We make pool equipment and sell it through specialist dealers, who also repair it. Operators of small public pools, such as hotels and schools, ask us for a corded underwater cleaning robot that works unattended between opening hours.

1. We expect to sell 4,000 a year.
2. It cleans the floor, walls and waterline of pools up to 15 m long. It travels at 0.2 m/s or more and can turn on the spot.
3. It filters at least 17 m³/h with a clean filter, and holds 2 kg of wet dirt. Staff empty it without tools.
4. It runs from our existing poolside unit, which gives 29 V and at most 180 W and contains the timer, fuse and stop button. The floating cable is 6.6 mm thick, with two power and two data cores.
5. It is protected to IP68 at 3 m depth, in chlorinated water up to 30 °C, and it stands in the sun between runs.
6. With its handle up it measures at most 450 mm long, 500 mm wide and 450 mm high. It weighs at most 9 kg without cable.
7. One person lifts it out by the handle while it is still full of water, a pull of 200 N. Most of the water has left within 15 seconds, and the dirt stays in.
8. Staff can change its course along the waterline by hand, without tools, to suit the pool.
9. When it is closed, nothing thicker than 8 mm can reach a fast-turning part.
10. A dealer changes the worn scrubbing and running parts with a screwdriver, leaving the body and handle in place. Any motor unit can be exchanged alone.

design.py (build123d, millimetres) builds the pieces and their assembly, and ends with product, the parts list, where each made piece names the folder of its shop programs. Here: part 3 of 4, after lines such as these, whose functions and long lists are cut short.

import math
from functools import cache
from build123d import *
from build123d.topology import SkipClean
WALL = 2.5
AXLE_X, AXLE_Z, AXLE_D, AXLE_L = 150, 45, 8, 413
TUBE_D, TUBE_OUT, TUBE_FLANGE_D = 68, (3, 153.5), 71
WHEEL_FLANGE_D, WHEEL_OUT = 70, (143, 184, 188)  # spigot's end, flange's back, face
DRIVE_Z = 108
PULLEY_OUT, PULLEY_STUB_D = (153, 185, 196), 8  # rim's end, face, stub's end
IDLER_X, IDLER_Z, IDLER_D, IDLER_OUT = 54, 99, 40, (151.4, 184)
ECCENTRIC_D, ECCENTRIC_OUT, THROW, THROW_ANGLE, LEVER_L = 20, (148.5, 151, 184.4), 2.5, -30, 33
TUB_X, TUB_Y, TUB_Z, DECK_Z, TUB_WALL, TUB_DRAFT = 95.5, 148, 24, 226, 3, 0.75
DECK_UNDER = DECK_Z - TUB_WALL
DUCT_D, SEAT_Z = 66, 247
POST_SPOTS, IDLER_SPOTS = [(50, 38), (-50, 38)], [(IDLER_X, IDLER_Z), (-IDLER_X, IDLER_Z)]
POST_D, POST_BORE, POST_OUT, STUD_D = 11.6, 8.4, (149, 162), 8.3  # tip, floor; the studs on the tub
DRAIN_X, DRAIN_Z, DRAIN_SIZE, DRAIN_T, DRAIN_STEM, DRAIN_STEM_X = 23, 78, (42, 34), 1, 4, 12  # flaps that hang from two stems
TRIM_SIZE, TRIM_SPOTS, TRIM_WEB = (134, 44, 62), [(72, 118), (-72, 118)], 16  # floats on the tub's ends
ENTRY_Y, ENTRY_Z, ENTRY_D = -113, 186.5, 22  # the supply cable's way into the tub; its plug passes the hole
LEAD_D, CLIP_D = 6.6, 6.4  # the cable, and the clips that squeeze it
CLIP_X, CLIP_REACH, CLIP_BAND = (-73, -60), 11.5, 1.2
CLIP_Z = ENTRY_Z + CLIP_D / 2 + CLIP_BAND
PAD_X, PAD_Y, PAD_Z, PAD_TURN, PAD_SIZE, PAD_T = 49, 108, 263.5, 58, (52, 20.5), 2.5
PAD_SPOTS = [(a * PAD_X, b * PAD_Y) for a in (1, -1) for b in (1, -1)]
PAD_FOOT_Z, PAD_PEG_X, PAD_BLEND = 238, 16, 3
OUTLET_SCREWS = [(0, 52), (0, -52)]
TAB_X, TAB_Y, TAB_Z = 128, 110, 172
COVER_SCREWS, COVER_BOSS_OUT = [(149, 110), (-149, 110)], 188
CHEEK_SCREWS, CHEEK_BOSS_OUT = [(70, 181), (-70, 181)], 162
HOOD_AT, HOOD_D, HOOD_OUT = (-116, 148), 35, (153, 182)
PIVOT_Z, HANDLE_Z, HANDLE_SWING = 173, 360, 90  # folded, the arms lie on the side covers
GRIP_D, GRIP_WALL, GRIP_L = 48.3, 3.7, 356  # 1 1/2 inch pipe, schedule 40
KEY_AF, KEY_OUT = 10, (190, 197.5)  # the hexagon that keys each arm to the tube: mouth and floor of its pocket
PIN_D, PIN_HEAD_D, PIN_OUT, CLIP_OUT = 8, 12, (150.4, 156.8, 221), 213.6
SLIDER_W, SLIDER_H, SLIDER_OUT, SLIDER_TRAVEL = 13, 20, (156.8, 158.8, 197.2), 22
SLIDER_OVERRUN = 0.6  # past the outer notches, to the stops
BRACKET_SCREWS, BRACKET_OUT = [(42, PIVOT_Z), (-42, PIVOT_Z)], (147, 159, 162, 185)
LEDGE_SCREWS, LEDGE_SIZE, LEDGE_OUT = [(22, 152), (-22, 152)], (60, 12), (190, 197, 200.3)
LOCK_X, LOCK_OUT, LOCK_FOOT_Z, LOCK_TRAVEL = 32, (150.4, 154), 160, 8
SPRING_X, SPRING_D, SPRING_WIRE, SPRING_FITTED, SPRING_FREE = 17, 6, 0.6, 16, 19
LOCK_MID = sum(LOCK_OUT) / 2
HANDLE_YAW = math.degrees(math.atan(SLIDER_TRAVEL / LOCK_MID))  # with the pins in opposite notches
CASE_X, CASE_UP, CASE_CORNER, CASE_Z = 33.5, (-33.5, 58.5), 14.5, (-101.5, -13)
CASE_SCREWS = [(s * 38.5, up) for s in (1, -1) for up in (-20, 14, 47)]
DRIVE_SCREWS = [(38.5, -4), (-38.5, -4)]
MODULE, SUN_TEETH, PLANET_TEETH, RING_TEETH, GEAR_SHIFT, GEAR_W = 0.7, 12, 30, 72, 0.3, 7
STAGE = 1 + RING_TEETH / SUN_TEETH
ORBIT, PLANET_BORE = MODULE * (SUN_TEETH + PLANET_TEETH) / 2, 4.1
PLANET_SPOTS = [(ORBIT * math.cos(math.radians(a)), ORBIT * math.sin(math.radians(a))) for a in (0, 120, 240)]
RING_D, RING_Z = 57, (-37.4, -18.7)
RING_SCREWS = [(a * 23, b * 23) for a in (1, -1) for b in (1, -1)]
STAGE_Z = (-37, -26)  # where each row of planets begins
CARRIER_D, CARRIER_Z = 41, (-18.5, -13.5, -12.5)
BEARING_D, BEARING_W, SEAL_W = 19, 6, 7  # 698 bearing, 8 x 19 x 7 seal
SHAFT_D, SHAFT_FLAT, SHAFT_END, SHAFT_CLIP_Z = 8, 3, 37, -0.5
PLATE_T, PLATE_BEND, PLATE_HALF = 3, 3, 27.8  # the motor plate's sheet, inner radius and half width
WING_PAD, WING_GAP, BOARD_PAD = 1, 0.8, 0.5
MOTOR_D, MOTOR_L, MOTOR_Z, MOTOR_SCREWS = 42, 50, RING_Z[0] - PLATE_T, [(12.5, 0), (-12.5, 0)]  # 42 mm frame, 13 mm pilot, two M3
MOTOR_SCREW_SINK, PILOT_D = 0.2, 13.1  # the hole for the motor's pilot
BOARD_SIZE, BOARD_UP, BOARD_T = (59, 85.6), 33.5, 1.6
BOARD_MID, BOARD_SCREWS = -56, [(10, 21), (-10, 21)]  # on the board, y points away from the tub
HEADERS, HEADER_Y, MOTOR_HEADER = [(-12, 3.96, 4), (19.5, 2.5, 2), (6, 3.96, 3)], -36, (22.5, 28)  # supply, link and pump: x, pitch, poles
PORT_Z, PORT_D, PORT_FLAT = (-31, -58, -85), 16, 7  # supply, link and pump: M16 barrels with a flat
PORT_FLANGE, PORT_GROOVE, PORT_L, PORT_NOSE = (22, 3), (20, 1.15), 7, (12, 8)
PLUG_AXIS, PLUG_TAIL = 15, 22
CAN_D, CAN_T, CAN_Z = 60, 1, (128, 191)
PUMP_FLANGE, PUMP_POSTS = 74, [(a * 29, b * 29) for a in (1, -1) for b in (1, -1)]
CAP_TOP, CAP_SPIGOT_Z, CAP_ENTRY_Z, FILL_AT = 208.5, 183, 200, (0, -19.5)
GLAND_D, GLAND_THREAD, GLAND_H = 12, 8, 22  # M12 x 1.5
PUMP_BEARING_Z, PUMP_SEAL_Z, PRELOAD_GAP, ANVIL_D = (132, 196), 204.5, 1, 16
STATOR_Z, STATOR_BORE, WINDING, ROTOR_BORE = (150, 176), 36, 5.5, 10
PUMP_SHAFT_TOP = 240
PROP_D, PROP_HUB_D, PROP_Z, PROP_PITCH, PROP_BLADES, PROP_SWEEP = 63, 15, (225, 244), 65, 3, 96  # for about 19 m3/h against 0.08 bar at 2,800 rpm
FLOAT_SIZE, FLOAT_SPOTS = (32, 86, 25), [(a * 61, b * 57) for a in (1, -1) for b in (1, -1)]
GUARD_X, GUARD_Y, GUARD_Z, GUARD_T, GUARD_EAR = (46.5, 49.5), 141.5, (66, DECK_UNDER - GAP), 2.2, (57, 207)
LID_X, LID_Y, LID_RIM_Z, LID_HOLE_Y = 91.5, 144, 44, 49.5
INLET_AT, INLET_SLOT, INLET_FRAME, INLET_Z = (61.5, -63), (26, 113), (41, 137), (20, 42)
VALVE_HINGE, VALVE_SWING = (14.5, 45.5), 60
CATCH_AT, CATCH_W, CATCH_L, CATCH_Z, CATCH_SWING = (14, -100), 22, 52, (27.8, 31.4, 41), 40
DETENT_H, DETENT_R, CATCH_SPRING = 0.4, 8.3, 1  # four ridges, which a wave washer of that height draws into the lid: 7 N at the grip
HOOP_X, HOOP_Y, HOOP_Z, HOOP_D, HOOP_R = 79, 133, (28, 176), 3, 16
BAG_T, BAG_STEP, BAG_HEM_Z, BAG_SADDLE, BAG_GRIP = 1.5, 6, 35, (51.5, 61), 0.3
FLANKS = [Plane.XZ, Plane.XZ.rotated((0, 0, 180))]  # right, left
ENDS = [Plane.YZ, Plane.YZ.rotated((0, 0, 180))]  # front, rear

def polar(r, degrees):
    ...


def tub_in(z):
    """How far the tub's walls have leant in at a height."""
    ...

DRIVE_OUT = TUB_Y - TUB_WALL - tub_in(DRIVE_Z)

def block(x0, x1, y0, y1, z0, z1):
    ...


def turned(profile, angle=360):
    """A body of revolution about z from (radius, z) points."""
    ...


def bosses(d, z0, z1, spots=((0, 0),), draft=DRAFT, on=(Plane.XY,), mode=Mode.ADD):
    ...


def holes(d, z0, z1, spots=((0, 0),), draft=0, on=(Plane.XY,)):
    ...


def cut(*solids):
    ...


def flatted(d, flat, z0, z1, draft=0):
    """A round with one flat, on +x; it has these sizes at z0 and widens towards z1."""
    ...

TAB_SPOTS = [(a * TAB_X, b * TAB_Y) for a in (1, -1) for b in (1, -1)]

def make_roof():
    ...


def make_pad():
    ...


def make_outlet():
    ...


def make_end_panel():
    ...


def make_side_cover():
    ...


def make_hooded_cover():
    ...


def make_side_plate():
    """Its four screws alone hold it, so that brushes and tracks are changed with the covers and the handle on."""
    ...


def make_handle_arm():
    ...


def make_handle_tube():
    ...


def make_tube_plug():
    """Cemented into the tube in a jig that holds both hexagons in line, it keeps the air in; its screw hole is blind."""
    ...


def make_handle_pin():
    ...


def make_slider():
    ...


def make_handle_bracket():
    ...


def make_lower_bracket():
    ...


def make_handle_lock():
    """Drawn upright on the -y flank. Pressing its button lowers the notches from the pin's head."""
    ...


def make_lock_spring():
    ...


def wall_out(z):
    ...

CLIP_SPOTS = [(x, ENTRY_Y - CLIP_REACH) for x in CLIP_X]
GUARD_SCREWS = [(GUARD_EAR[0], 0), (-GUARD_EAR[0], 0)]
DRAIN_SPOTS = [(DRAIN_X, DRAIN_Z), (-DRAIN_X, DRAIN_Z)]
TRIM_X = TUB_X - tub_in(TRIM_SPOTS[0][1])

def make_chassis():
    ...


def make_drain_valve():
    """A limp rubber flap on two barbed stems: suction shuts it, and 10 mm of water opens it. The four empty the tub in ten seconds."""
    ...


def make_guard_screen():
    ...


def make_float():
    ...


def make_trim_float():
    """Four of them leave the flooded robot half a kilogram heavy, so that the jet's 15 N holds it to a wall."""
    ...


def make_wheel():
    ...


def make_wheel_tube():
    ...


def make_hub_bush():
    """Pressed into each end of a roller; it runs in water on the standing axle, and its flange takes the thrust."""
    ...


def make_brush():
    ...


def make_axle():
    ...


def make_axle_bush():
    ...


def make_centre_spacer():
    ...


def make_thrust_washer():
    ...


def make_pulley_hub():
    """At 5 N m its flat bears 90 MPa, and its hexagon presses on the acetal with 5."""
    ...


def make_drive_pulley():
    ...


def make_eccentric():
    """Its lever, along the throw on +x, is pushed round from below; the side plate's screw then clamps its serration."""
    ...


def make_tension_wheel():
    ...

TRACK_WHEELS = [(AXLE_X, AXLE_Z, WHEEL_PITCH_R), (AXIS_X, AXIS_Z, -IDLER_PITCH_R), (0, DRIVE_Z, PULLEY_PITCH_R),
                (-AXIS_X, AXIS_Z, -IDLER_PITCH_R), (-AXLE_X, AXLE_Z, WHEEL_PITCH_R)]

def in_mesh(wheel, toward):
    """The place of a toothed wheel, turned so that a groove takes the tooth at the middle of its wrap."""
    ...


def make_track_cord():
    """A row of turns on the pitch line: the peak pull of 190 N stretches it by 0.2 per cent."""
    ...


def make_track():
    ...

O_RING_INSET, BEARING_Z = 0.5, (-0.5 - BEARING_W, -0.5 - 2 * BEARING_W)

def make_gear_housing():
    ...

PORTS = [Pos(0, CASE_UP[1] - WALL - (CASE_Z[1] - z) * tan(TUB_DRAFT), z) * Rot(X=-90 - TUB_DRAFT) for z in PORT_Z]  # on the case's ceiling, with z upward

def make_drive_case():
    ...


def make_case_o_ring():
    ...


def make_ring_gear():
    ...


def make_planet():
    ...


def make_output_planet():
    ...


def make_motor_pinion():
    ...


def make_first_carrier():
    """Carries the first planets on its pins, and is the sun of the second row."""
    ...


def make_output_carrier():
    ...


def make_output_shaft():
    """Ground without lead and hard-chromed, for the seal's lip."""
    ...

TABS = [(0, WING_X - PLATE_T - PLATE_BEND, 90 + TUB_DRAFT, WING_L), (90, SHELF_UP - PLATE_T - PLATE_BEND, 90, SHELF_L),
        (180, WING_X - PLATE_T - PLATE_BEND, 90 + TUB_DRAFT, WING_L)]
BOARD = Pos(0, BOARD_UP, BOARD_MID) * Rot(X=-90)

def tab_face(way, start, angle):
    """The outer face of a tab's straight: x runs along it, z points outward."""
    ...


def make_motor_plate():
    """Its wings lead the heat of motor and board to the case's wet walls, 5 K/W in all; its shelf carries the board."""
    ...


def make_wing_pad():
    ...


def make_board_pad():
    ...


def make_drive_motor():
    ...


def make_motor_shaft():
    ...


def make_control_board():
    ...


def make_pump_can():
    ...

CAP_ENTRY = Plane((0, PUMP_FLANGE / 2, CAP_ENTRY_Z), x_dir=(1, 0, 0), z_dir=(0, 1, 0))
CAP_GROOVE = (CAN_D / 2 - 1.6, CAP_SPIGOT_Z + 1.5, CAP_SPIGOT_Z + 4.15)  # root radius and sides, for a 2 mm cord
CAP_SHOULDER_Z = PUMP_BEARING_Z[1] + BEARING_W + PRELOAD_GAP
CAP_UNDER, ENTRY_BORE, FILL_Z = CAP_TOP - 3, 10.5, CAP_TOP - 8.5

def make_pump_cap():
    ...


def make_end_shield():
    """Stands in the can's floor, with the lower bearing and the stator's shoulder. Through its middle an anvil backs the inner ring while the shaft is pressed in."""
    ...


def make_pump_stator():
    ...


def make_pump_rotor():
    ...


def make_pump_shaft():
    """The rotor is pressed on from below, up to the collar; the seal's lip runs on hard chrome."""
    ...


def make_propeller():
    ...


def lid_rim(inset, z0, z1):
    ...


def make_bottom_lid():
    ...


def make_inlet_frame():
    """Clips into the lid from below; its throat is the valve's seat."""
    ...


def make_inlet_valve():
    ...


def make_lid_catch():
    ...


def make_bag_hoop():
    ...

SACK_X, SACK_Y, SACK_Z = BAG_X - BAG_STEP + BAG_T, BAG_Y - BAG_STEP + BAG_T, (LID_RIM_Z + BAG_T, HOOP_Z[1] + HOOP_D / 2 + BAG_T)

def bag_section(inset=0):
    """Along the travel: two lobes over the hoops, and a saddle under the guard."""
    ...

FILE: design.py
@cache
def make_filter_bag():
    with BuildPart() as band:
        with BuildSketch(Plane.XZ):
            add(bag_section())
            add(bag_section(BAG_T), mode=Mode.SUBTRACT)
        extrude(amount=SACK_Y - BAG_T, both=True)
    return band.part


@cache
def make_bag_side():
    with BuildPart() as side:
        with BuildSketch():
            add(bag_section())
        extrude(amount=BAG_T)
    return side.part


@cache
def make_bag_hem():
    """As it lies stretched over the lid's rim."""
    with BuildPart() as hem:
        add(lid_rim(BAG_GRIP - BAG_T, BAG_HEM_Z, SACK_Z[0]))
        cut(lid_rim(BAG_GRIP, BAG_HEM_Z - 1, LID_RIM_Z), block(BAG_T - SACK_X, SACK_X - BAG_T, BAG_T - SACK_Y, SACK_Y - BAG_T, LID_RIM_Z - 1, SACK_Z[0]))
    return hem.part


# ---------------------------------------------------------------- bought parts

@cache
def pan_screw(d, length, head_d, head_h, point):
    r, h = d / 2, head_d / 2
    tip = [(0.2 * r, -length), (r, -length + 0.8 * d)] if point else [(r - 0.45, -length), (r, -length + 0.45)]
    with BuildPart() as screw:
        add(turned([(0, -length), *tip, (r, 0), (h, 0), (h, 0.5 * head_h), (0.63 * h, head_h), (0, head_h)]))
        cut(*[Rot(Z=a) * block(-0.5 * h, 0.5 * h, -0.11 * h, 0.11 * h, 0.4 * head_h, head_h) for a in (0, 90)])
    return screw.part


def tapping(d, length):
    return pan_screw(d, length, *{4.2: (8, 3.45), 3.5: (6.6, 2.9), 2.9: (5.5, 2.4)}[d], True)


@cache
def countersunk_m3(length):
    with BuildPart() as screw:
        add(turned([(0, -length), (1.2, -length), (1.5, -length + 0.3), (1.5, -1.86), (3.36, 0), (0, 0)]))
        with BuildSketch():
            RegularPolygon(1, 6, major_radius=False)
        extrude(amount=-1.3, mode=Mode.SUBTRACT)
    return screw.part


@cache
def ring(bore, outside, width):
    with BuildPart() as part:
        bosses(outside, 0, width, draft=0)
        holes(bore, 0, width)
    return part.part


@cache
def bearing_ring(d, play):
    """The inner or the outer half of a 698 bearing, parted along the row of balls."""
    mid = BEARING_W / 2
    race = [(6.2, 0), (6.2, mid - 1.4), (5.2, mid - 0.8), (5.2, mid + 0.8), (6.2, mid + 1.4), (6.2, BEARING_W)]
    with BuildPart() as part:
        add(turned([(d / 2, BEARING_W), (d / 2, 0), *[(r + play, z) for r, z in race]]))
    return part.part


@cache
def dowel(d, length):
    with BuildPart() as pin:
        bosses(d, 0, length, draft=0)
        chamfer(pin.edges().filter_by(GeomType.CIRCLE), d / 10)
    return pin.part


@cache
def make_shaft_seal():
    """8 x 19 x 7 with two lips; its open side, which faces the water, is up."""
    with BuildPart() as seal:
        add(turned([(9.1, 0), (9.5, 0.7), (9.5, 6.3), (9.1, 7), (8.1, 7), (8, 2), (6.1, 2), (5.8, 3), (6.6, 4.4), (6.5, 6.2), (5.6, 6.6), (4, 5), (5.3, 2), (5.3, 1.3), (4, 0.7), (4, 0.3), (5.5, 0)]))
    return seal.part


@cache
def make_pump_seal():
    """8 x 19 x 7 with two sprung lips back to back: the lower keeps the oil in, the upper the water out."""
    half = [(9.5, 0.7), (9.1, 0), (8.1, 0), (8, 2.7), (6.3, 2.7), (6.5, 1.6), (6.4, 0.5), (5.5, 0.2), (4, 1.3), (5, 3)]
    with BuildPart() as seal:
        add(turned([*half, *[(r, SEAL_W - z) for r, z in half[::-1]]]))
    return seal.part


@cache
def make_circlip():
    with BuildPart() as clip:
        with BuildSketch():
            with Locations((0, 0.3)):
                Circle(5)
            with Locations((0, -4.8)):
                Rectangle(6.6, 3)
            Circle(3.8, mode=Mode.SUBTRACT)
            Rectangle(1.8, 8, align=(Align.CENTER, Align.MAX), mode=Mode.SUBTRACT)
            with Locations((2.1, -5.2), (-2.1, -5.2)):
                Circle(0.6, mode=Mode.SUBTRACT)
        extrude(amount=0.8)
    return clip.part


@cache
def o_ring(middle, cord):
    with BuildPart() as part:
        Torus(middle / 2, cord / 2)
    return part.part


@cache
def make_grommet():
    """Slit, so that it goes round the cable behind its plug."""
    r, bore = ENTRY_D / 2, LEAD_D / 2
    with BuildPart() as grommet:
        add(turned([(bore + 1, 2), (r + 1.8, 2), (r + 2.5, 1.3), (r + 2.5, 0), (r, 0), (r, -3), (r + 0.8, -3), (r + 0.8, -3.6), (r - 0.4, -6), (bore + 1, -6), (bore, -5), (bore, 1)]))
    return grommet.part

@cache
def make_p_clip():
    r, t = CLIP_D / 2, CLIP_BAND
    with BuildPart() as clip:
        with BuildSketch(Plane.XZ):
            with Locations((0, r + t)):
                Circle(r + t)
            Rectangle(CLIP_REACH + 5, 2 * t, align=Align.MIN)
            with Locations((0, r + t)):
                Circle(r, mode=Mode.SUBTRACT)
        extrude(amount=5, both=True)
        holes(4.4, -1, 3, [(CLIP_REACH, 0)])
    return clip.part


@cache
def make_blanking_plug():
    """Goes into its port from inside the case; its flange, which holds the O-ring, bears on z = 0."""
    (flange_d, flange_t), (groove_d, groove_t) = PORT_FLANGE, PORT_GROOVE
    with BuildPart() as plug:
        bosses(flange_d, -flange_t, 0, draft=0)
        holes(groove_d, -groove_t, 0)
        bosses(PORT_D, -groove_t, 0, draft=0)
        add(flatted(PORT_D, PORT_FLAT, 0, PORT_L))
    return plug.part


@cache
def make_cable_socket():
    """Sits in its port like the blanking plug, with its terminals and leads in the dry case."""
    d, length = PORT_NOSE
    with BuildPart() as socket:
        add(make_blanking_plug())
        bosses(d, PORT_L, PORT_L + length, draft=0)
        holes(d - 2.4, PORT_L + 1, PORT_L + length)
        bosses(1.5, PORT_L, PORT_L + length - 2, [polar(2.8, 45 + 90 * k) for k in range(4)], 0)
        add(block(d / 2 - 2, d / 2 - 1, -0.7, 0.7, PORT_L, PORT_L + length - 1))  # its key
    return socket.part


@cache
def make_socket_nut():
    with BuildPart() as nut:
        with BuildSketch():
            RegularPolygon(9.5, 6, major_radius=False)
            Circle(PORT_D / 2, mode=Mode.SUBTRACT)
        extrude(amount=3.5)
    return nut.part


@cache
def make_cable_plug():
    """Moulded onto its cable, which leaves along +x; z = 0 is the foot of the socket's nose."""
    d, length = PORT_NOSE
    with BuildPart() as plug:
        add(turned([(0, 0.5), (7, 0.5), (7.5, 1), (7.5, 9.5), (5.6, 10), (5.6, PLUG_AXIS + 4), (4, PLUG_AXIS + 5.6), (0, PLUG_AXIS + 5.6)]))
        bosses(10, 0, PLUG_TAIL, [(0, PLUG_AXIS)], 1.5, [Plane.YZ])
        holes(d, 0, length)
        holes(LEAD_D, PLUG_TAIL - 10, PLUG_TAIL, [(0, PLUG_AXIS)], on=[Plane.YZ])
    return plug.part


@cache
def make_cable_gland():
    r, bore = GLAND_D / 2, LEAD_D / 2
    with BuildPart() as gland:
        add(turned([(bore, -GLAND_THREAD), (r - 0.7, -GLAND_THREAD), (r, 0.7 - GLAND_THREAD), (r, 0), (7.5, 0), (7.5, 1), (r, 1), (r, 7), (7.4, 7), (7.4, 17), (5, GLAND_H), (bore, GLAND_H)]))
        with BuildSketch(Plane.XY.offset(1), Plane.XY.offset(7)):
            RegularPolygon(7.5, 6, major_radius=False)
            Circle(r, mode=Mode.SUBTRACT)
        extrude(amount=4.5)
    return gland.part


if __name__ == "__main__":
    up, down = Location(), Rot(X=180)
    flanks = [flank.location for flank in FLANKS]  # right, left
    turns = [Location(), Rot(Z=180)]
    drives = [flank * Pos(0, DRIVE_Z, DRIVE_OUT) for flank in flanks]
    # rollers: right front, right rear, left rear, left front
    rollers = [flank * in_mesh(wheel, toward) for flank in flanks for wheel, toward in ((TRACK_WHEELS[0], 0), (TRACK_WHEELS[-1], 180))]
    pulleys = [flank * in_mesh(TRACK_WHEELS[2], 90) for flank in flanks]
    outputs = [pulley * Pos(Z=DRIVE_OUT) for pulley in pulleys]
    flat_turn = (drives[0].inverse() * outputs[0]).orientation.Z
    # the gears stand as they would after the output has turned by that much
    firsts = [drive * Rot(Z=flat_turn * STAGE) for drive in drives]
    motors = [drive * Rot(Z=flat_turn * STAGE**2) for drive in drives]
    spin = -RING_TEETH / PLANET_TEETH
    planets = [[carrier * Rot(Z=120 * k) * Pos(ORBIT, 0, z) * Rot(Z=turn * spin) for carrier in carriers for k in range(3)]
               for carriers, z, turn in zip((firsts, outputs), STAGE_Z, (flat_turn * STAGE, flat_turn))]
    axles = [Pos(x, 0, AXLE_Z) * Rot(X=90) for x in (AXLE_X, -AXLE_X)]
    axle_ends = [flank * Pos(x, AXLE_Z) for flank in flanks for x in (AXLE_X, -AXLE_X)]
    eccentrics = [flank * Pos(*at) * Rot(Z=turn) for flank in flanks for at, turn in zip(IDLER_SPOTS, (THROW_ANGLE, 180 - THROW_ANGLE))]
    idlers = [eccentric * Pos(THROW, 0) for eccentric in eccentrics]
    pivots = [flank * Pos(0, PIVOT_Z) for flank in flanks]
    inlets = [turn * Pos(*INLET_AT) for turn in turns]
    catches = [turn * Pos(*CATCH_AT) for turn in turns]
    springs = [turn * Pos(x, -LOCK_MID, LOCK_FOOT_Z - SPRING_FITTED) for turn in turns for x in (SPRING_X, -SPRING_X)]
    on_flanks = lambda spots, out: [flank * Pos(*at, out) for flank in flanks for at in spots]
    in_drives = lambda spots, z: [drive * Pos(*at, z) * down for drive in drives for at in spots]
    from_below = lambda spots, z: [Pos(*at, z) * down for at in spots]
    valve_pins = [inlet * Pos(VALVE_HINGE[0], y, VALVE_HINGE[1]) * Rot(X=-90) for inlet in inlets for y in (INLET_SLOT[1] / 2 - 7.8, -INLET_SLOT[1] / 2 - 2.2)]
    hood = flanks[0] * Pos(*HOOD_AT, HOOD_OUT[0] + 3)
    entry = Pos(-TUB_X + tub_in(ENTRY_Z), ENTRY_Y, ENTRY_Z) * Rot(Y=-90 + TUB_DRAFT)
    board = drives[0] * BOARD
    # the ports with sockets (supply, link and pump on the right, link on the left), and the two that are blank
    ports = [drives[0] * port for port in PORTS] + [drives[1] * PORTS[k] for k in (1, 0, 2)]
    plugs = [port * Pos(Z=PORT_L) * Rot(Z=turn) for port, turn in zip(ports, (180, 180, 0, 0))]
    trims = [end.location * Pos(*at, TRIM_X) for end in ENDS for at in TRIM_SPOTS]

    assembly = Compound(children=[
        up * make_chassis(),  # Chassis-1
        up * make_roof(),  # Roof-1
        up * make_outlet(),  # Outlet-1
        *[Pos(*at, PAD_Z) * Rot(Z=math.copysign(PAD_TURN, at[0] * at[1])) * make_pad() for at in PAD_SPOTS],  # Pad
        *[turn * make_end_panel() for turn in turns],  # End panel
        flanks[0] * make_hooded_cover(),  # Hooded side cover-1
        flanks[1] * make_side_cover(),  # Side cover-1
        *[flank * make_side_plate() for flank in flanks],  # Side plate
        *[flank * Pos(*at, wall_out(DRAIN_Z)) * Rot(X=-TUB_DRAFT) * make_drain_valve() for flank in flanks for at in DRAIN_SPOTS],  # Drain valve
        up * make_guard_screen(),  # Guard screen-1
        *[Pos(*at, DECK_UNDER - FLOAT_SIZE[2]) * turns[at[0] < 0] * make_float() for at in FLOAT_SPOTS],  # Float
        *[trim * Rot(X=-TUB_DRAFT) * make_trim_float() for trim in trims],  # Trim float
        *[flank * make_handle_arm() for flank in flanks],  # Handle arm
        Pos(Z=HANDLE_Z) * Rot(X=90) * make_handle_tube(),  # Handle tube-1
        *[flank * Pos(0, HANDLE_Z, GRIP_L / 2) * make_tube_plug() for flank in flanks],  # Tube plug
        *[pivot * make_handle_pin() for pivot in pivots],  # Handle pin
        *[pivot * make_slider() for pivot in pivots],  # Slider
        *[pivot * Pos(Z=CLIP_OUT + 0.05) * make_circlip() for pivot in pivots],  # Pin clip
        *[flank * make_handle_bracket() for flank in flanks],  # Handle bracket
        *[flank * make_lower_bracket() for flank in flanks],  # Lower bracket
        *[turn * make_handle_lock() for turn in turns],  # Handle lock
        *[place * make_lock_spring() for place in springs],  # Lock spring
        *[axle * make_axle() for axle in axles],  # Axle
        *[axle * make_centre_spacer() for axle in axles],  # Centre spacer
        *[end * make_axle_bush() for end in axle_ends],  # Axle bush
        *[pulley * Pos(Z=PULLEY_OUT[1] + 0.1) * make_thrust_washer() for pulley in pulleys],  # Thrust washer
        *[roller * make_wheel() for roller in rollers],  # Wheel
        *[roller * make_wheel_tube() for roller in rollers],  # Wheel tube
        *[roller * end * make_hub_bush() for end in (Pos(Z=WHEEL_OUT[2]), Pos(Z=TUBE_OUT[0]) * down) for roller in rollers],  # Hub bush
        *[roller * make_brush() for roller in rollers],  # Brush
        *[flank * make_track() for flank in flanks],  # Track
        *[flank * make_track_cord() for flank in flanks],  # Track cord
        *[pulley * make_drive_pulley() for pulley in pulleys],  # Drive pulley
        *[pulley * make_pulley_hub() for pulley in pulleys],  # Pulley hub
        *[eccentric * make_eccentric() for eccentric in eccentrics],  # Eccentric
        *[idler * make_tension_wheel() for idler in idlers],  # Tension wheel
        *[drive * make_gear_housing() for drive in drives],  # Gear housing
        *[drive * make_drive_case() for drive in drives],  # Drive case
        *[drive * make_case_o_ring() for drive in drives],  # Case O-ring
        *[drive * make_ring_gear() for drive in drives],  # Ring gear
        *[drive * make_motor_plate() for drive in drives],  # Motor plate
        *[drive * tab_face(*wing[:3]) * make_wing_pad() for drive in drives for wing in TABS[::2]],  # Wing pad
        *[drive * Pos(Z=MOTOR_Z) * make_drive_motor() for drive in drives],  # Drive motor
        *[motor * Pos(Z=MOTOR_Z) * make_motor_shaft() for motor in motors],  # Motor shaft
        *[motor * make_motor_pinion() for motor in motors],  # Motor pinion
        *[planet * make_planet() for planet in planets[0]],  # Planet
        *[planet * make_output_planet() for planet in planets[1]],  # Output planet
        *[first * make_first_carrier() for first in firsts],  # First carrier
        *[output * make_output_carrier() for output in outputs],  # Output carrier
        *[output * Pos(*at, CARRIER_Z[1] - 12) * dowel(4, 12) for output in outputs for at in PLANET_SPOTS],  # Planet pin
        *[output * make_output_shaft() for output in outputs],  # Output shaft
        *[output * Pos(Z=SHAFT_CLIP_Z + 0.05) * make_circlip() for output in outputs],  # Shaft clip
        *[drive * Pos(Z=z) * bearing_ring(BEARING_D, 0.05) for drive in drives for z in BEARING_Z],  # Bearing outer
        *[Pos(Z=z) * bearing_ring(BEARING_D, 0.05) for z in PUMP_BEARING_Z],  # Bearing outer
        *[drive * Pos(Z=z) * bearing_ring(SHAFT_D, 0) for drive in drives for z in BEARING_Z],  # Bearing inner
        *[Pos(Z=z) * bearing_ring(SHAFT_D, 0) for z in PUMP_BEARING_Z],  # Bearing inner
        Pos(Z=CAP_SHOULDER_Z - PRELOAD_GAP) * ring(15, 18.7, PRELOAD_GAP),  # Preload washer-1
        *[drive * Pos(Z=1.2) * make_shaft_seal() for drive in drives],  # Shaft seal
        Pos(Z=PUMP_SEAL_Z) * make_pump_seal(),  # Pump seal-1
        board * make_control_board(),  # Control board-1
        board * make_board_pad(),  # Board pad-1
        *[port * make_cable_socket() for port in ports[:4]],  # Cable socket
        *[port * make_blanking_plug() for port in ports[4:]],  # Blanking plug
        *[port * Pos(Z=-PORT_GROOVE[1] / 2) * o_ring(PORT_D + 1.5, 1.5) for port in ports],  # Port O-ring
        *[port * Pos(Z=WALL) * make_socket_nut() for port in ports],  # Socket nut
        *[plug * make_cable_plug() for plug in plugs],  # Cable plug
        up * make_pump_can(),  # Pump can-1
        up * make_pump_cap(),  # Pump cap-1
        CAP_ENTRY.location * make_cable_gland(),  # Cable gland-1
        Pos(Z=sum(CAP_GROOVE[1:]) / 2) * o_ring(CAN_D - 1.6, 2),  # Cap O-ring-1
        up * make_end_shield(),  # End shield-1
        up * make_pump_stator(),  # Pump stator-1
        up * make_pump_rotor(),  # Pump rotor-1
        up * make_pump_shaft(),  # Pump shaft-1
        up * make_propeller(),  # Propeller-1
        up * make_bottom_lid(),  # Bottom lid-1
        *[inlet * make_inlet_frame() for inlet in inlets],  # Inlet frame
        *[inlet * make_inlet_valve() for inlet in inlets],  # Inlet valve
        *[place * dowel(2, 10) for place in valve_pins],  # Valve pin
        *[catch * make_lid_catch() for catch in catches],  # Lid catch
        *[catch * Pos(Z=CATCH_Z[2] - CATCH_SPRING) * ring(9, 16, CATCH_SPRING) for catch in catches],  # Wave washer
        *[Pos(x, 0) * make_bag_hoop() for x in (HOOP_X, -HOOP_X)],  # Bag hoop
        up * make_filter_bag(),  # Filter bag-1
        *[turn * Pos(0, BAG_T - SACK_Y) * Rot(X=90) * make_bag_side() for turn in turns],  # Bag side
        up * make_bag_hem(),  # Bag hem-1
        *[place * make_grommet() for place in (entry, hood)],  # Grommet
        *[Pos(x, ENTRY_Y, CLIP_Z) * Rot(Z=-90) * down * make_p_clip() for x in CLIP_X],  # P-clip
        *[catch * Pos(Z=CATCH_Z[2]) * ring(5.3, 15, 1) for catch in catches],  # Large washer
        *[place * ring(5.3, 15, 1) for place in from_below(FLOAT_SPOTS, DECK_UNDER - FLOAT_SIZE[2])],  # Large washer
        *[trim * Pos(Z=TRIM_WEB) * ring(5.3, 15, 1) for trim in trims],  # Large washer
        *[trim * Pos(Z=TRIM_WEB + 1) * tapping(4.2, 16) for trim in trims],  # Trim screw
        *[place * tapping(4.2, 16) for place in on_flanks([(0, HANDLE_Z)], KEY_OUT[1] + WALL)],  # Grip screw
        *[place * tapping(4.2, 16) for place in on_flanks(POST_SPOTS, POST_OUT[1] + WALL)],  # Plate screw
        *[place * tapping(4.2, 38) for place in on_flanks(IDLER_SPOTS, ECCENTRIC_OUT[2] + WALL)],  # Eccentric screw
        *[place * tapping(4.2, 16) for place in on_flanks(CHEEK_SCREWS, CHEEK_BOSS_OUT + WALL)],  # Cheek screw
        *[place * tapping(4.2, 16) for place in on_flanks(COVER_SCREWS, COVER_BOSS_OUT + WALL)],  # Cover screw
        *[place * tapping(4.2, 16) for place in on_flanks(BRACKET_SCREWS, BRACKET_OUT[2])],  # Bracket screw
        *[drive * Pos(*at, TUB_WALL + 0.1) * tapping(4.2, 16) for drive in drives for at in DRIVE_SCREWS],  # Drive screw
        *[place * tapping(4.2, 16) for place in from_below(TAB_SPOTS, TAB_Z - 3)],  # Panel screw
        *[place * tapping(4.2, 16) for place in from_below(GUARD_SCREWS, GUARD_EAR[1] - 3)],  # Guard screw
        *[place * tapping(4.2, 16) for place in from_below(CLIP_SPOTS, CLIP_Z - 2 * CLIP_BAND)],  # Clip screw
        *[place * tapping(4.2, 19) for place in from_below(PAD_SPOTS, PAD_FOOT_Z - TUB_WALL)],  # Roof screw
        *[place * tapping(4.2, 38) for place in from_below(FLOAT_SPOTS, DECK_UNDER - FLOAT_SIZE[2] - 1)],  # Float screw
        *[catch * Pos(Z=CATCH_Z[2] + 1) * tapping(4.2, 13) for catch in catches],  # Catch screw
        *[Pos(*at, SEAT_Z + WALL) * tapping(3.5, 19) for at in OUTLET_SCREWS],  # Outlet screw
        *[place * tapping(3.5, 19) for place in on_flanks(LEDGE_SCREWS, LEDGE_OUT[1])],  # Lower bracket screw
        *[place * tapping(2.9, 13) for place in in_drives(CASE_SCREWS, CASE_Z[1] - 3.5)],  # Case screw
        *[place * tapping(2.9, 32) for place in in_drives(RING_SCREWS, MOTOR_Z)],  # Gear screw
        *[drive * Pos(*at, RING_Z[0] - MOTOR_SCREW_SINK) * countersunk_m3(6) for drive in drives for at in MOTOR_SCREWS],  # Motor screw
        Pos(Z=PROP_Z[1]) * countersunk_m3(10),  # Propeller screw-1
        *[board * Pos(*at, BOARD_T) * pan_screw(3, 6, 5.6, 2.4, False) for at in BOARD_SCREWS],  # Board screw
        Pos(*FILL_AT, CAP_TOP) * pan_screw(4, 8, 8, 3.1, False),  # Fill screw-1
        *[place * tapping(4.2, 16) for place in from_below(PUMP_POSTS, CAN_Z[1] - CAN_T)],  # Can screw
        *[Pos(*at, DECK_Z) * tapping(4.2, 16) for at in PUMP_POSTS],  # Pump screw
    ])

    GREY, GLOSS, TEAL, LIGHT, BLACK = "#4b4c4c plastic", "#58595a plastic", "#0b8ea6 plastic", "#b4b5b6 plastic", "black plastic"
    STEEL, ACETAL = "stainless steel", "acetal (POM)"

    def made(material, finish, *names, **more):
        return {name: {"folder": name.lower().replace(" ", "_"), "material": material, "finish": finish, **more} for name in names}

    def bought(what, *names, **more):
        return {name: {"bought": what, **more} for name in names}

    def copies(name, *numbers):
        return [f"{name}-{n}" for n in numbers]

    def several(name, count, first=1):
        return copies(name, *range(first, first + count))

    def thread(male, d, pitch, start, end):
        return {"male": male, "d": d, "pitch": pitch, "from": list(start), "to": list(end)}

    A4 = {"finish": STEEL, "material": "stainless steel 316"}
    MOTOR = "brushed DC motor 42 x 50, 24 V 20 W, 4200 rpm"
    PUMP_MOTOR = "frameless brushless motor 60 x 26, 24 V 100 W, 0.3 N m, sensorless"
    BARREL, NOSE = thread(True, PORT_D, 1.5, (0, 0, 0), (0, 0, PORT_L)), (PORT_NOSE[0], 1)
    pieces = {
        **made("ABS", "#8e8f90 plastic", "Chassis"),
        **made("ASA", GREY, "Roof", "Side cover", "Hooded side cover"),
        **made("ASA", GLOSS, "End panel"),
        **made("ASA", TEAL, "Outlet", "Side plate", "Handle arm"),
        **made("ASA", "#c2c3c4 plastic", "Pad", "Handle lock"),
        **made("ASA", "#8e8f90 plastic", "Lower bracket"),
        **made("PVC", GREY, "Handle tube", "Tube plug"),
        **made("PA6-GF30", GREY, "Handle bracket"),
        **made("PBT-GF30", GREY, "Eccentric"),  # its journal keeps its size under water
        **made(ACETAL, LIGHT, "Slider", "Drive pulley", "Tension wheel"),
        **made(ACETAL, "#d5cdcc plastic", "Lid catch"),
        **made(ACETAL, "#3c3c3c plastic", "Centre spacer", "Thrust washer", "Hub bush"),
        **made("PA6", BLACK, "Axle bush"),  # filled with molybdenum disulphide
        **made("ABS", "#9c9d9e plastic", "Wheel", "Wheel tube"),
        **made("foam", "#777273 foam", "Brush"),  # PVA
        **made("foam", "#3c3c3c foam", "Float", "Trim float"),  # rigid, with closed cells
        **made("rubber EPDM", "#98999a rubber", "Track", "Drain valve"),
        **made("PP", LIGHT, "Guard screen"),
        **made(ACETAL, "#5a5b5c plastic", "Inlet valve"),  # heavier than water, so that it sinks shut
        **made("PP-GF30", BLACK, "Propeller"),
        **made("ABS", "#d5cdcc plastic", "Bottom lid", "Inlet frame"),
        **made("fabric", "white fabric", "Filter bag", "Bag side"),  # microfibre, bonded in two layers
        **made("PBT-GF30", BLACK, "Gear housing", "Drive case", "End shield"),
        **made("aluminium 5052-H32", "aluminium", "Motor plate", threads=[thread(False, 3, 0.5, *[(BOARD * Pos(*at, -BOARD_PAD - z)).position for z in (0, PLATE_T)]) for at in BOARD_SCREWS]),
        **made("sintered stainless steel", STEEL, "Pulley hub"),
        **made(ACETAL, "white plastic", "Planet"),
        **made("PA6-GF30", "#c9b98f plastic", "First carrier"),
        **made("sintered steel", "steel", "Ring gear", "Motor pinion", "Output carrier"),  # in grease, inside the sealed case
        **made("sintered bronze", "bronze", "Output planet"),  # it is its own bush, soaked in oil after reaming
        **made("stainless steel 316, cold-drawn", STEEL, "Axle"),  # annealed bar would bend when both tracks stall
        **made("stainless steel 316", STEEL, "Handle pin", "Output shaft", "Bag hoop", "Pump can"),
        **made("stainless steel 316", STEEL, "Pump shaft", threads=[thread(False, 3, 0.5, (0, 0, PUMP_SHAFT_TOP), (0, 0, PUMP_SHAFT_TOP - 8))]),
        **made("stainless steel 304", STEEL, "Lock spring"),
        **made("PBT-GF30", BLACK, "Pump cap", threads=[thread(False, GLAND_D, 1.5, CAP_ENTRY.origin, CAP_ENTRY.offset(-GLAND_THREAD - 1).origin),
                                                       thread(False, 4, 0.7, (*FILL_AT, CAP_TOP), (*FILL_AT, FILL_Z))]),
        **made("FR4", "green", "Control board"),
        **bought(MOTOR, "Drive motor", material="steel", finish="zinc steel", grams=295, threads=[thread(False, 3, 0.5, (*at, 0), (*at, -4)) for at in MOTOR_SCREWS]),
        **bought(MOTOR, "Motor shaft", material="steel", finish="steel", grams=5),
        **bought(PUMP_MOTOR, "Pump stator", material="laminated silicon steel and copper", finish="copper", grams=440),
        **bought(PUMP_MOTOR, "Pump rotor", material="steel with neodymium magnets", finish="nickel", grams=170),
        **bought("BEARING 698", "Bearing outer", "Bearing inner"),
        **bought("rotary shaft seal 8 x 19 x 7, type AS, nbr, stainless spring", "Shaft seal", material="rubber NBR", finish="black rubber", grams=4),
        **bought("rotary shaft seal 8 x 19 x 7, type DC, nbr, two stainless springs", "Pump seal", material="rubber NBR", finish="black rubber", grams=4),
        **bought("ORING 16x1.5", "Port O-ring", material="rubber NBR"),
        **bought("O-ring 90 x 2, NBR", "Case O-ring", material="rubber NBR", finish="black rubber", grams=1.1),
        **bought("ORING 56x2", "Cap O-ring", material="rubber NBR"),
        **bought("aramid tension cord 0.6, 30 turns, 400 N each", "Track cord", material="aramid cord", finish="#d9c25a fabric", grams=12, flexible=True),
        **bought("knitted elastic 25 wide, sewn into a ring 720 round", "Bag hem", material="fabric", finish="white fabric", grams=9),
        **bought("silicone thermal gap pad 44 x 32 x 1, 1.5 W/mK, one side adhesive, one side slip film", "Wing pad", material="silicone", finish="#7f95b5 rubber", grams=3),
        **bought("glass-reinforced silicone insulating thermal pad 40 x 32 x 0.5, self-adhesive", "Board pad", material="silicone", finish="#b58f95 rubber", grams=1.4),
        **bought("shaft circlip DIN 471 8 x 0.8, groove 7.6 x 0.9, stainless", "Pin clip", "Shaft clip", material="stainless spring steel 301", finish=STEEL, grams=0.24, flexible=True),
        **bought("hardened dowel pin 4 m6 x 12, steel, ISO 8734", "Planet pin", material="steel", finish="steel", grams=1.2),
        **bought("grooved pin 2 x 10, grooved over half its length, stainless, ISO 8745", "Valve pin", grams=0.25, **A4),
        **bought("wave spring washer for a 19 mm bearing, 15 x 18.7 x 0.2, 2 free, 15 N at 1", "Preload washer", material="spring steel", finish="steel", grams=0.15, flexible=True),
        **bought("single-wave spring washer 9 x 16 x 0.25, 1.6 free, 12 N at 1, stainless", "Wave washer", material="stainless spring steel 301", finish=STEEL, grams=0.27, flexible=True),
        **bought("large washer ISO7093 M5, 15 x 1, stainless", "Large washer", grams=1.2, **A4),
        **bought("keyed M12 power socket, 4 poles, 63 V 12 A, IP68, rear mounting M16 x 1.5, with leads", "Cable socket", material="PA6", finish=BLACK, grams=12,
                 threads=[BARREL, thread(True, *NOSE, (0, 0, PORT_L), (0, 0, PORT_L + PORT_NOSE[1]))]),
        **bought("keyed M12 power plug, angled, overmoulded with its key at 0 or 180 deg to the cable, 4 poles, 63 V 12 A, IP68", "Cable plug", material="PA6", finish=BLACK, grams=14,
                 threads=[thread(False, *NOSE, (0, 0, 0.5), (0, 0, PORT_NOSE[1]))]),
        **bought("blanking plug for a panel socket's hole, M16 x 1.5, IP68, nylon", "Blanking plug", material="PA6", finish=BLACK, grams=3, threads=[BARREL]),
        **bought("panel nut M16 x 1.5, nylon", "Socket nut", material="PA6", finish=BLACK, grams=0.8, threads=[thread(False, PORT_D, 1.5, (0, 0, 0), (0, 0, 3.5))]),
        **bought("cable gland M12 x 1.5 with sealing ring, for 3.5 to 7 mm, IP68, nylon", "Cable gland", material="PA6", finish=BLACK, grams=4,
                 threads=[thread(True, GLAND_D, 1.5, (0, 0, 0), (0, 0, -GLAND_THREAD))]),
        **bought("slit push-in rubber grommet for a 22 mm hole, 22 x 6.6, 3 mm panel", "Grommet", material="rubber EPDM", finish="black rubber", grams=3.5, flexible=True),
        **bought("nylon P-clip 6.4 mm, 10 wide, M4, black", "P-clip", material="PA6", finish=BLACK, grams=0.7, flexible=True),
        **bought("TAPPING 4.2x16", "Plate screw", "Cover screw", "Cheek screw", "Bracket screw", "Drive screw", "Panel screw", "Guard screw", "Clip screw", "Trim screw", "Grip screw",
                 "Can screw", "Pump screw", **A4),
        **bought("TAPPING 4.2x19", "Roof screw", **A4),
        **bought("TAPPING 4.2x38", "Float screw", "Eccentric screw", **A4),
        **bought("TAPPING 4.2x13", "Catch screw", **A4),
        **bought("TAPPING 3.5x19", "Outlet screw", "Lower bracket screw", **A4),
        **bought("TAPPING 2.9x13", "Case screw", **A4),
        **bought("TAPPING 2.9x32", "Gear screw"),
        **bought("ISO10642 M3x6 with locking patch", "Motor screw"),
        **bought("ISO10642 M3x10 with locking patch", "Propeller screw", **A4),
        **bought("ISO7045 M3x6 with locking patch", "Board screw"),
        **bought("ISO7045 M4x8 with a sealing ring under its head", "Fill screw", **A4),
    }

    X, Y, Z, BELOW = [1, 0, 0], [0, 1, 0], [0, 0, 1], [0, 0, -1]
    SIDES = ["right", "left"]
    OUTWARD = [[0, -1, 0], [0, 1, 0]]
    spot = lambda place, *point: list((place * Pos(*point)).position) if point else list(place.position)
    hinge = lambda name, on, at, axis, **more: {"name": name, "type": "hinge", "on": on, "moves": name, "at": at, "axis": axis, **more}
    slide = lambda name, on, at, axis, **more: {**hinge(name, on, at, axis, **more), "type": "slide"}
    put = lambda names, way, travel, **more: {"put": names, "from": way, "travel": travel, **more}
    first = lambda *names: {"put": list(names)}
    group = lambda name, *steps: {"group": name, "steps": list(steps)}

    bodies, joins, joints, stops, couples, motors_of = {"frame": []}, [], [], [], [], []
    reach = SLIDER_TRAVEL + SLIDER_OVERRUN
    ROLLERS = ["right front roller", "right rear roller", "left rear roller", "left front roller"]

    for n, side in enumerate(SIDES, 1):
        one = lambda name: f"{name}-{n}"
        per = lambda name, count: several(name, count, count * (n - 1) + 1)
        drive, carrier, motor, axis_at = f"{side} drive", f"{side} first carrier", f"{side} motor", spot(drives[n - 1])
        bodies[drive] = [one("Output shaft"), one("Output carrier"), one("Shaft clip"), one("Drive pulley"), one("Pulley hub"), *per("Planet pin", 3), *per("Bearing inner", 2)]
        bodies[carrier], bodies[motor] = [one("First carrier")], [one("Motor shaft"), one("Motor pinion")]
        joints += [hinge(name, "frame", axis_at, Y) for name in (drive, carrier, motor)]
        wheels = per("Planet", 3) + per("Output planet", 3)
        for k, planet in enumerate(wheels):
            name, on = f"{side} planet {k + 1}", carrier if k < 3 else drive
            bodies[name] = [planet]
            joints.append(hinge(name, on, spot(planets[k // 3][3 * (n - 1) + k % 3], 0, 0, GEAR_W / 2), Y))
            couples.append({"follows": name, "drive": on, "ratio": spin, "between": [planet, one("Ring gear")], "planet": True})
        couples.append({"follows": carrier, "drive": drive, "ratio": STAGE, "between": [one("First carrier"), wheels[3]], "planet": True})
        couples.append({"follows": motor, "drive": carrier, "ratio": STAGE, "between": [one("Motor pinion"), wheels[0]], "planet": True})
        # 0.045 N m x 49 x 0.8; the driver limits the current to 2.9 A
        motors_of.append({"joint": drive, "by": [one("Drive motor"), one("Motor shaft")], "rated": 1.75, "peak": 5, "speed": 430})
        for k in (2 * n - 1, 2 * n):
            roller, idler = ROLLERS[k - 1], f"tension wheel {k}"
            bodies[roller], bodies[idler] = [f"Wheel-{k}", f"Wheel tube-{k}", f"Brush-{k}", *copies("Hub bush", k, k + 4)], [f"Tension wheel-{k}"]
            joints += [hinge(roller, "frame", spot(rollers[k - 1], 0, 0, 100), Y), hinge(idler, "frame", spot(idlers[k - 1], 0, 0, sum(IDLER_OUT) / 2), Y)]
            couples.append({"follows": roller, "drive": drive, "between": [f"Wheel-{k}", one("Drive pulley")], "belt": one("Track")})
            couples.append({"follows": idler, "drive": drive, "between": [f"Tension wheel-{k}", one("Drive pulley")], "belt": one("Track"), "crossed": True})
            joins += [[f"Wheel-{k}", f"Wheel tube-{k}", "press"], [f"Brush-{k}", f"Wheel tube-{k}", "press"], [f"Axle bush-{k}", one("Side plate"), "press"],
                      [f"Hub bush-{k}", f"Wheel-{k}", "press"], [f"Hub bush-{k + 4}", f"Wheel tube-{k}", "press"],  # the bushes' flanges shut each other in
                      [f"Bearing outer-{k}", one("Gear housing"), "press"], [f"Bearing inner-{k}", one("Output shaft"), "press"],
                      [f"Drain valve-{k}", "Chassis-1", "snap"], [f"Valve pin-{k}", one("Inlet valve"), "press"], [f"Wing pad-{k}", one("Motor plate"), "glue"]]
        joins += [[pin, one("Output carrier"), "press"] for pin in per("Planet pin", 3)]
        joins += [[one("Output carrier"), one("Output shaft"), "press"], [one("Motor pinion"), one("Motor shaft"), "press"], [one("Shaft seal"), one("Gear housing"), "press"],
                  [one("Tube plug"), "Handle tube-1", "glue"], [one("Inlet frame"), "Bottom lid-1", "snap"],
                  [one("Bag hoop"), "Bottom lid-1", "glue"], [one("Bag side"), "Filter bag-1", "sew"], [one("Bag side"), "Bag hem-1", "sew"],
                  [one("Drive pulley"), one("Pulley hub"), "overmould"], [one("Track"), one("Track cord"), "overmould"]]
        lock, pin, valve, catch = f"{side} lock", f"{side} pin", f"{side} valve", f"{side} catch"
        bodies[lock], bodies[pin] = [one("Handle lock")], [one("Slider"), one("Handle pin"), one("Pin clip")]
        bodies[valve], bodies[catch] = [one("Inlet valve"), *per("Valve pin", 2)], [one("Lid catch"), one("Large washer"), one("Catch screw")]
        joints.append(slide(lock, "frame", spot(pivots[n - 1], 0, 0, LOCK_MID), Z, range=[-LOCK_TRAVEL, 0]))
        # The pins stay in line: they slide together, or to opposite notches, which turns the handle diagonally for the waterline
        joints.append({**slide(pin, "frame", [0, 0, PIVOT_Z], X, range={"slide": [-reach, reach], "turn": [-HANDLE_YAW, HANDLE_YAW]},
                               after={**{f"{s} lock": -LOCK_TRAVEL for s in SIDES}, f"{pin}.slide": 0, f"{pin}.turn": 0}, holds_by=[one("Handle lock"), one("Handle pin")]), "type": "turn-slide", "about": Z})
        joints.append(hinge(valve, "lid", spot(inlets[n - 1], VALVE_HINGE[0], 0, VALVE_HINGE[1]), OUTWARD[2 - n], range=[0, VALVE_SWING], holds_by="load"))
        joints.append({**hinge(catch, "lid", spot(catches[n - 1], 0, 0, CATCH_Z[1]), Z, range={"slide": [-DETENT_H, 0], "turn": [-CATCH_SWING - 3, 0]},
                               after={f"{catch}.slide": -DETENT_H, "lid": -DETENT_H}, holds_by=[one("Lid catch"), "Bottom lid-1"]), "type": "turn-slide"})
        stops += [{"joint": f"{pin}.slide", "at": at, "between": [one("Slider"), one("Handle bracket")]} for at in (-reach, reach)]
        stops += [{"joint": valve, "at": at, "between": [one("Inlet valve"), one("Inlet frame")]} for at in (0, VALVE_SWING)]
        stops += [{"joint": lock, "at": 0, "between": [one("Handle lock"), one("Handle pin")]}, {"joint": lock, "at": -LOCK_TRAVEL, "between": [one("Handle lock"), one("Handle bracket")]}]

    bodies["handle"] = [*several("Handle arm", 2), "Handle tube-1", *several("Tube plug", 2), *several("Grip screw", 2)]
    bodies["propeller"] = ["Pump shaft-1", "Pump rotor-1", "Propeller-1", "Propeller screw-1", *copies("Bearing inner", 5, 6)]
    bodies["lid"] = ["Bottom lid-1", "Filter bag-1", *several("Bag side", 2), "Bag hem-1", *several("Inlet frame", 2), *several("Bag hoop", 2), *several("Wave washer", 2)]
    joints = [slide("lid", "frame", [0, 0, TUB_Z], BELOW, range=[-DETENT_H, 170], comes_out=True, lifted=True, after={f"{s} catch.{way}": to for s in SIDES for way, to in (("slide", -DETENT_H), ("turn", -CATCH_SWING))},
                    holds_by=["Lid catch-1", "Chassis-1"]), *joints,
              hinge("handle", "right pin", spot(pivots[0], 0, 0, 205), Y, range=[-HANDLE_SWING, HANDLE_SWING], holds_by="load"),  # it floats upright, and in air falls on the covers
              hinge("propeller", "frame", [0, 0, PUMP_BEARING_Z[1]], BELOW)]  # clockwise from above, it lifts the water
    stops += [{"joint": "handle", "at": at, "between": ["Handle arm-1", "Hooded side cover-1"]} for at in (-HANDLE_SWING, HANDLE_SWING)]
    joins += [["Bearing outer-5", "End shield-1", "press"], ["Pump seal-1", "Pump cap-1", "press"],
              *[[inner, "Pump shaft-1", "press"] for inner in copies("Bearing inner", 5, 6)], ["Pump rotor-1", "Pump shaft-1", "press"],
              ["End shield-1", "Pump can-1", "glue"], ["Pump stator-1", "Pump can-1", "glue"], ["Grommet-1", "Chassis-1", "snap"], ["Grommet-2", "Hooded side cover-1", "snap"],
              ["Filter bag-1", "Bag hem-1", "sew"], ["Bag hem-1", "Bottom lid-1", "press"], ["Board pad-1", "Motor plate-1", "glue"]]

    def rise(port):
        """The axis of a port, which leans with the case's draft."""
        return list(Plane(ports[port - 1]).z_dir)

    def drive_steps(n):
        one = lambda name: [f"{name}-{n}"]
        per = lambda name, count: several(name, count, count * (n - 1) + 1)
        out, back = OUTWARD[n - 1], OUTWARD[2 - n]
        fittings = [*several("Cable socket", 4), *several("Blanking plug", 2)]
        ported = [step for k in range(3 * n - 2, 3 * n + 1)
                  for step in (group(f"port {k}", first(fittings[k - 1]), put([f"Port O-ring-{k}"], rise(k), 18)),
                               {"put": [f"@port {k}"], "path": [[0, 0, -18], [0, 90 * out[1], 0]]}, put([f"Socket nut-{k}"], rise(k), 18))]
        # the board is plugged with the case still 50 mm short of its seat; the sockets' leads are long enough for that
        circuit = [put(["Board pad-1"], Z, 10), {"put": ["Control board-1"], "path": [[0, 5 * back[1], 0], [0, 0, 30]]}, put(several("Board screw", 2), Z, 20)] * (n == 1)
        return [group(f"drive {n}", first(*one("Gear housing")),
                      *[put([f"Bearing outer-{k}", f"Bearing inner-{k}"], back, 30) for k in (2 * n - 1, 2 * n)],
                      group(f"shaft {n}", first(*one("Output shaft")), put(one("Shaft clip"), back, 22)), put([f"@shaft {n}"], out, 35),
                      put(one("Shaft seal"), out, 40),  # over a thimble, like the pump's
                      group(f"carrier {n}", first(*one("Output carrier")), put(per("Planet pin", 3), back, 10)), put([f"@carrier {n}"], back, 15),
                      put(one("Ring gear"), back, 15), put(per("Output planet", 3), back, 25), put(one("First carrier"), back, 25), put(per("Planet", 3), back, 12),
                      group(f"motor {n}", first(*one("Drive motor"), *one("Motor shaft")), put(one("Motor plate"), out, 18), put(per("Motor screw", 2), out, 18), put(one("Motor pinion"), out, 12)),
                      put([f"@motor {n}"], back, 15), put(per("Gear screw", 4), back, 65), put(one("Case O-ring"), back, 90), *circuit,
                      put([f"Wing pad-{2 * n - 1}"], [-out[1], 0, 0], 10), put([f"Wing pad-{2 * n}"], [out[1], 0, 0], 10),
                      group(f"case {n}", first(*one("Drive case")), *ported), put([f"@case {n}"], back, 100), put(per("Case screw", 6), back, 20)),
                {"put": [f"@drive {n}"], "path": [[0, 38 * back[1], 0], [0, 0, -160]]}, put(per("Drive screw", 2), out, 40)]

    def bracket_steps(n):
        one = lambda name: [f"{name}-{n}"]
        out, back = OUTWARD[n - 1], OUTWARD[2 - n]
        return [group(f"bracket {n}", first(*one("Handle bracket")), put(one("Slider"), back, 60), put(one("Handle pin"), back, 80),
                      group(f"lock {n}", first(*one("Handle lock")), put(copies("Lock spring", 2 * n - 1, 2 * n), BELOW, 10)), put([f"@lock {n}"], back, 30)),
                put([f"@bracket {n}"], out, 40), put(copies("Bracket screw", 2 * n - 1, 2 * n), out, 65)]

    def brush_steps(k):
        return [group(f"brush {k}", first(f"Wheel tube-{k}"), put([f"Hub bush-{k + 4}"], OUTWARD[k < 3], 20), put([f"Brush-{k}"], OUTWARD[k > 2], 155)),
                put([f"@brush {k}"], OUTWARD[k > 2], 210)]

    def roller_steps(n):
        """A fixture holds the rollers in their place until the side plates are on."""
        return [group(f"axle {n}", first(f"Axle-{n}"), put([f"Centre spacer-{n}"], Y, 215), *brush_steps(n), *brush_steps(5 - n)), put([f"@axle {n}"], BELOW, 100)]

    def track_steps(n):
        """The track goes on slack, with the eccentrics turned back; they are turned in before their screws are tightened."""
        one = lambda name: [f"{name}-{n}"]
        per = lambda name: copies(name, 2 * n - 1, 2 * n)
        out, back = OUTWARD[n - 1], OUTWARD[2 - n]
        wheels = [step for k in (2 * n - 1, 2 * n) for step in (group(f"wheel {k}", first(f"Wheel-{k}"), put([f"Hub bush-{k}"], out, 20)), put([f"@wheel {k}"], out, 70))]
        moulded = lambda name, insert: [group(f"{name.lower()} {n}", first(*one(insert)), put(one(name), out, 45)), put([f"@{name.lower()} {n}"], out, 60)]
        return [put(per("Eccentric"), out, 60), *moulded("Drive pulley", "Pulley hub"), put(one("Thrust washer"), out, 25), *moulded("Track", "Track cord"), *wheels, put(per("Tension wheel"), out, 60),
                group(f"plate {n}", first(*one("Side plate")), put(per("Axle bush"), back, 25)), put([f"@plate {n}"], out, 70),
                put(per("Plate screw"), out, 70), put(per("Eccentric screw"), out, 70)]

    RIGHT, LEFT = OUTWARD
    order = [
        first("Chassis-1"), put(copies("Drain valve", 1, 2), RIGHT, 20), put(copies("Drain valve", 3, 4), LEFT, 20), *drive_steps(1), *drive_steps(2),
        # The pump's cable is threaded through the slack gland and plugged to the stator, then drawn back as the cap goes on.
        # The pump is closed dry, tested for leaks, and then filled with 70 ml of oil, which leaves air under the cap.
        # The shaft is pressed into its lower bearing outside the can, on an anvil under the inner ring; the stator then goes over the rotor on a guide sleeve.
        group("pump", first("Pump can-1"),
              group("shield", first("End shield-1"), put(["Bearing outer-5", "Bearing inner-5"], Z, 25),
                    group("rotor", first("Pump shaft-1"), put(["Pump rotor-1"], BELOW, 50), put(["Bearing outer-6", "Bearing inner-6"], Z, 50)), put(["@rotor"], Z, 25)),
              put(["@shield"], Z, 70), put(["Pump stator-1"], Z, 100),
              put(["Preload washer-1"], Z, 45), group("cap", first("Pump cap-1"), put(["Cap O-ring-1"], BELOW, 8), put(["Cable gland-1"], Y, 15)), put(["@cap"], Z, 65),
              put(several("Can screw", 4), BELOW, 80), put(["Pump seal-1"], Z, 40), put(["Fill screw-1"], Z, 30)),
        {"put": ["@pump"], "path": [[0, 0, -18], [44, 0, 0], [0, 0, -215]]}, put(several("Pump screw", 4), Z, 40), put(["Propeller-1"], Z, 30), put(["Propeller screw-1"], Z, 20),
        put(several("Float", 4), BELOW, 210), put(several("Large washer", 4, 3), BELOW, 185), put(several("Float screw", 4), BELOW, 220),
        *bracket_steps(1), *bracket_steps(2),
        *[put(several(name, 2, start + skip), way, 70) for skip, way in ((0, X), (2, [-1, 0, 0])) for name, start in (("Trim float", 1), ("Large washer", 7), ("Trim screw", 1))],
        put(["Grommet-1"], [-1, 0, 0], 12),
        group("roof", first("Roof-1"), put(several("End panel", 2), BELOW, 30), put(several("Panel screw", 4), BELOW, 25)),
        put(["@roof"], Z, 175), put(several("Pad", 4), Z, 30), put(several("Roof screw", 4), BELOW, 235), put(["Outlet-1"], Z, 25), put(several("Outlet screw", 2), Z, 40),
        # the supply cable is led in through the hood and the tub, plugged, and only then clamped
        *[{"put": [f"Cable plug-{k}"], "path": [[0, 0, 10], [way * 24, 0, 0], [0, 0, -10], [way * 28, 0, 0], [0, 0, -175]]} for k, way in enumerate((-1, -1, 1, -1), 1)],
        put(several("P-clip", 2), BELOW, 185), put(several("Clip screw", 2), BELOW, 200),
        put(["Hooded side cover-1"], RIGHT, 80), put(["Grommet-2"], RIGHT, 40), put(["Side cover-1"], LEFT, 80), put(["Lower bracket-1"], RIGHT, 20), put(["Lower bracket-2"], LEFT, 20),
        *[put(several(name, 2, start), way, 50) for start, way in ((1, RIGHT), (3, LEFT)) for name in ("Cover screw", "Cheek screw", "Lower bracket screw")],
        group("grip", first("Handle tube-1"), put(["Tube plug-1"], RIGHT, 20), put(["Tube plug-2"], LEFT, 20), put(["Handle arm-1"], RIGHT, 50), put(["Grip screw-1"], RIGHT, 25)),
        put(["@grip"], RIGHT, 30), put(["Handle arm-2"], LEFT, 50), put(["Grip screw-2"], LEFT, 25), put(["Pin clip-1"], RIGHT, 12), put(["Pin clip-2"], LEFT, 12),
        *roller_steps(1), *roller_steps(2), *track_steps(1), *track_steps(2),
        put(["Guard screen-1"], BELOW, 205), put(several("Guard screw", 2), BELOW, 200),
        group("lid", first("Bottom lid-1"), put(several("Inlet frame", 2), BELOW, 32), put(several("Inlet valve", 2), Z, 15),
              put(copies("Valve pin", 1, 4), LEFT, 11), put(copies("Valve pin", 2, 3), RIGHT, 11),
              put(several("Lid catch", 2), BELOW, 20), put(several("Wave washer", 2), Z, 12), put(several("Large washer", 2), Z, 12), put(several("Catch screw", 2), Z, 20),
              put(several("Bag hoop", 2), Z, 20),
              group("bag", first("Filter bag-1"), put(["Bag side-1"], RIGHT, 10), put(["Bag side-2"], LEFT, 10), put(["Bag hem-1"], BELOW, 15)), put(["@bag"], Z, 150)),
        put(["@lid"], BELOW, 165),  # with its catches swung open
    ]

    # Supply: 29 V, 6.2 A from the poolside unit, which has the timer, the fuse and the stop button; four cores to the right drive's first socket, then to J1 (plus, minus, RS-485 A and B).
    # Rails on the board: 29 V behind the 8 A fuse F1, clamped at 38 V by U8; 3.3 V, 0.1 A from the step-down converter U2, for the processor U1, the gyro U3 and the line driver U4.
    # The TVS array D1, right behind J1, clamps RS-485 A and B at -7 and +12 V.
    # Right motor: H-bridge U5, chopped to 24 V, 1.1 A rated, 2.9 A peak, J2, two leads. Left motor: H-bridge U6, likewise, J3, the second socket and the link cable.
    # Pump: three-phase bridge U7, 3.5 A, J4, the third socket and a three-core cable. U1 reads its fault output and resets it; its current tells dry running and a full bag.
    # U1 reads all three currents and holds their sum to 6.2 A: while both tracks take their peak, 2.4 A each from the supply, the pump is slowed to 1.3 A.
    # A track that stays over 1.5 A for a second is reversed, then stopped; at 80 deg C on the motor plate, read by the thermistor R14, everything stops.
    # The floating cable is drawn from the hood inward; its other 23 m, its swivel and the poolside unit are left out
    def cable(d, finish, *points):
        return {"d": d, "finish": finish, "through": [["frame", list(at), list(way)] for at, way in points]}

    BACK, BEND = [-1, 0, 0], 20
    supply, link, pump, slave = (spot(plug, PLUG_TAIL - 5, 0, PLUG_AXIS) for plug in plugs)
    (hood_x, hood_z), side_x, gland_y = HOOD_AT, PLUG_TAIL + BEND, CAP_ENTRY.origin.Y + GLAND_H
    loop = (ENTRY_Z - hood_z) / 2
    cables = [
        # with a loop of slack for taking the side cover off
        cable(LEAD_D, "blue rubber", ((hood_x, -HOOD_OUT[1], hood_z), Y), ((hood_x, -60, hood_z), Y), ((hood_x - 14, -60 + loop, hood_z + loop), Z), ((hood_x - 2, -60, ENTRY_Z), RIGHT),
              ((hood_x - 2, ENTRY_Y + BEND, ENTRY_Z), RIGHT), ((hood_x - 2 + BEND, ENTRY_Y, ENTRY_Z), X), ((CLIP_X[1] + 9, ENTRY_Y, ENTRY_Z), X), (supply, X)),
        cable(LEAD_D, "black rubber", (link, BACK), ((-PLUG_TAIL, *link[1:]), BACK), ((-side_x, link[1] + BEND, link[2]), Y), ((-side_x, slave[1] - BEND, slave[2]), Y),
              ((-PLUG_TAIL, *slave[1:]), X), (slave, X)),
        cable(LEAD_D, "black rubber", (pump, X), ((PLUG_TAIL, *pump[1:]), X), ((side_x, pump[1] + BEND, pump[2]), Y), ((side_x, gland_y, CAP_ENTRY_Z), Y),
              ((side_x / 2, gland_y + side_x / 2, CAP_ENTRY_Z), BACK), ((0, gland_y, CAP_ENTRY_Z), RIGHT), ((0, 26, CAP_ENTRY_Z), RIGHT)),
        *[cable(1.4, colour, ((1.5 * k, 26, CAP_ENTRY_Z), RIGHT), ((13, 15 + 1.5 * k, CAP_ENTRY_Z - 2), (0.7, -0.7, 0)), ((22.2, 3 * k, STATOR_Z[1] + WINDING + 7), BELOW))
          for k, colour in ((-1, "yellow plastic"), (0, "green plastic"), (1, "blue plastic"))],
    ]
    # inside the right drive, from each socket round a service loop to its plug on the board: the plug's place, pitch and cores
    CORES = ["red plastic", "black plastic", "yellow plastic", "green plastic"]
    for port, (x, pitch, count) in zip(ports, HEADERS):
        for k in range(count):
            offset, rear = k - (count - 1) / 2, max(-6, (board.inverse() * port).position.Y + 4)
            cables.append(cable(1.6, CORES[k], (spot(port, 2 * offset, 0, -PORT_FLANGE[1]), BELOW), (spot(board, x / 2 + 2 * offset, min(rear + 14, 36), 12), Y),
                                (spot(board, x + pitch * offset, HEADER_Y + 30, 7), RIGHT), (spot(board, x + pitch * offset, HEADER_Y + 8, 5), RIGHT)))
    for s, colour in ((1, "red plastic"), (-1, "black plastic")):
        tags = [spot(drive, 14 * s, 2, MOTOR_Z - MOTOR_L - 4) for drive in drives]
        cables += [cable(1.4, colour, (spot(board, MOTOR_HEADER[0] + 1.25 * s, MOTOR_HEADER[1], 11), Z), (spot(board, 12 + 2 * s, 38.4, 8), BELOW), (spot(board, 10 + 4 * s, 38.4, -8), BELOW), (tags[0], BELOW)),
                   cable(1.4, colour, (spot(ports[3], 2 * s, 0, -PORT_FLANGE[1]), BELOW), (spot(drives[1], 8 * s, 42, -84), RIGHT), (spot(drives[1], 14 * s, 28, -94.4), BELOW), (tags[1], BELOW))]
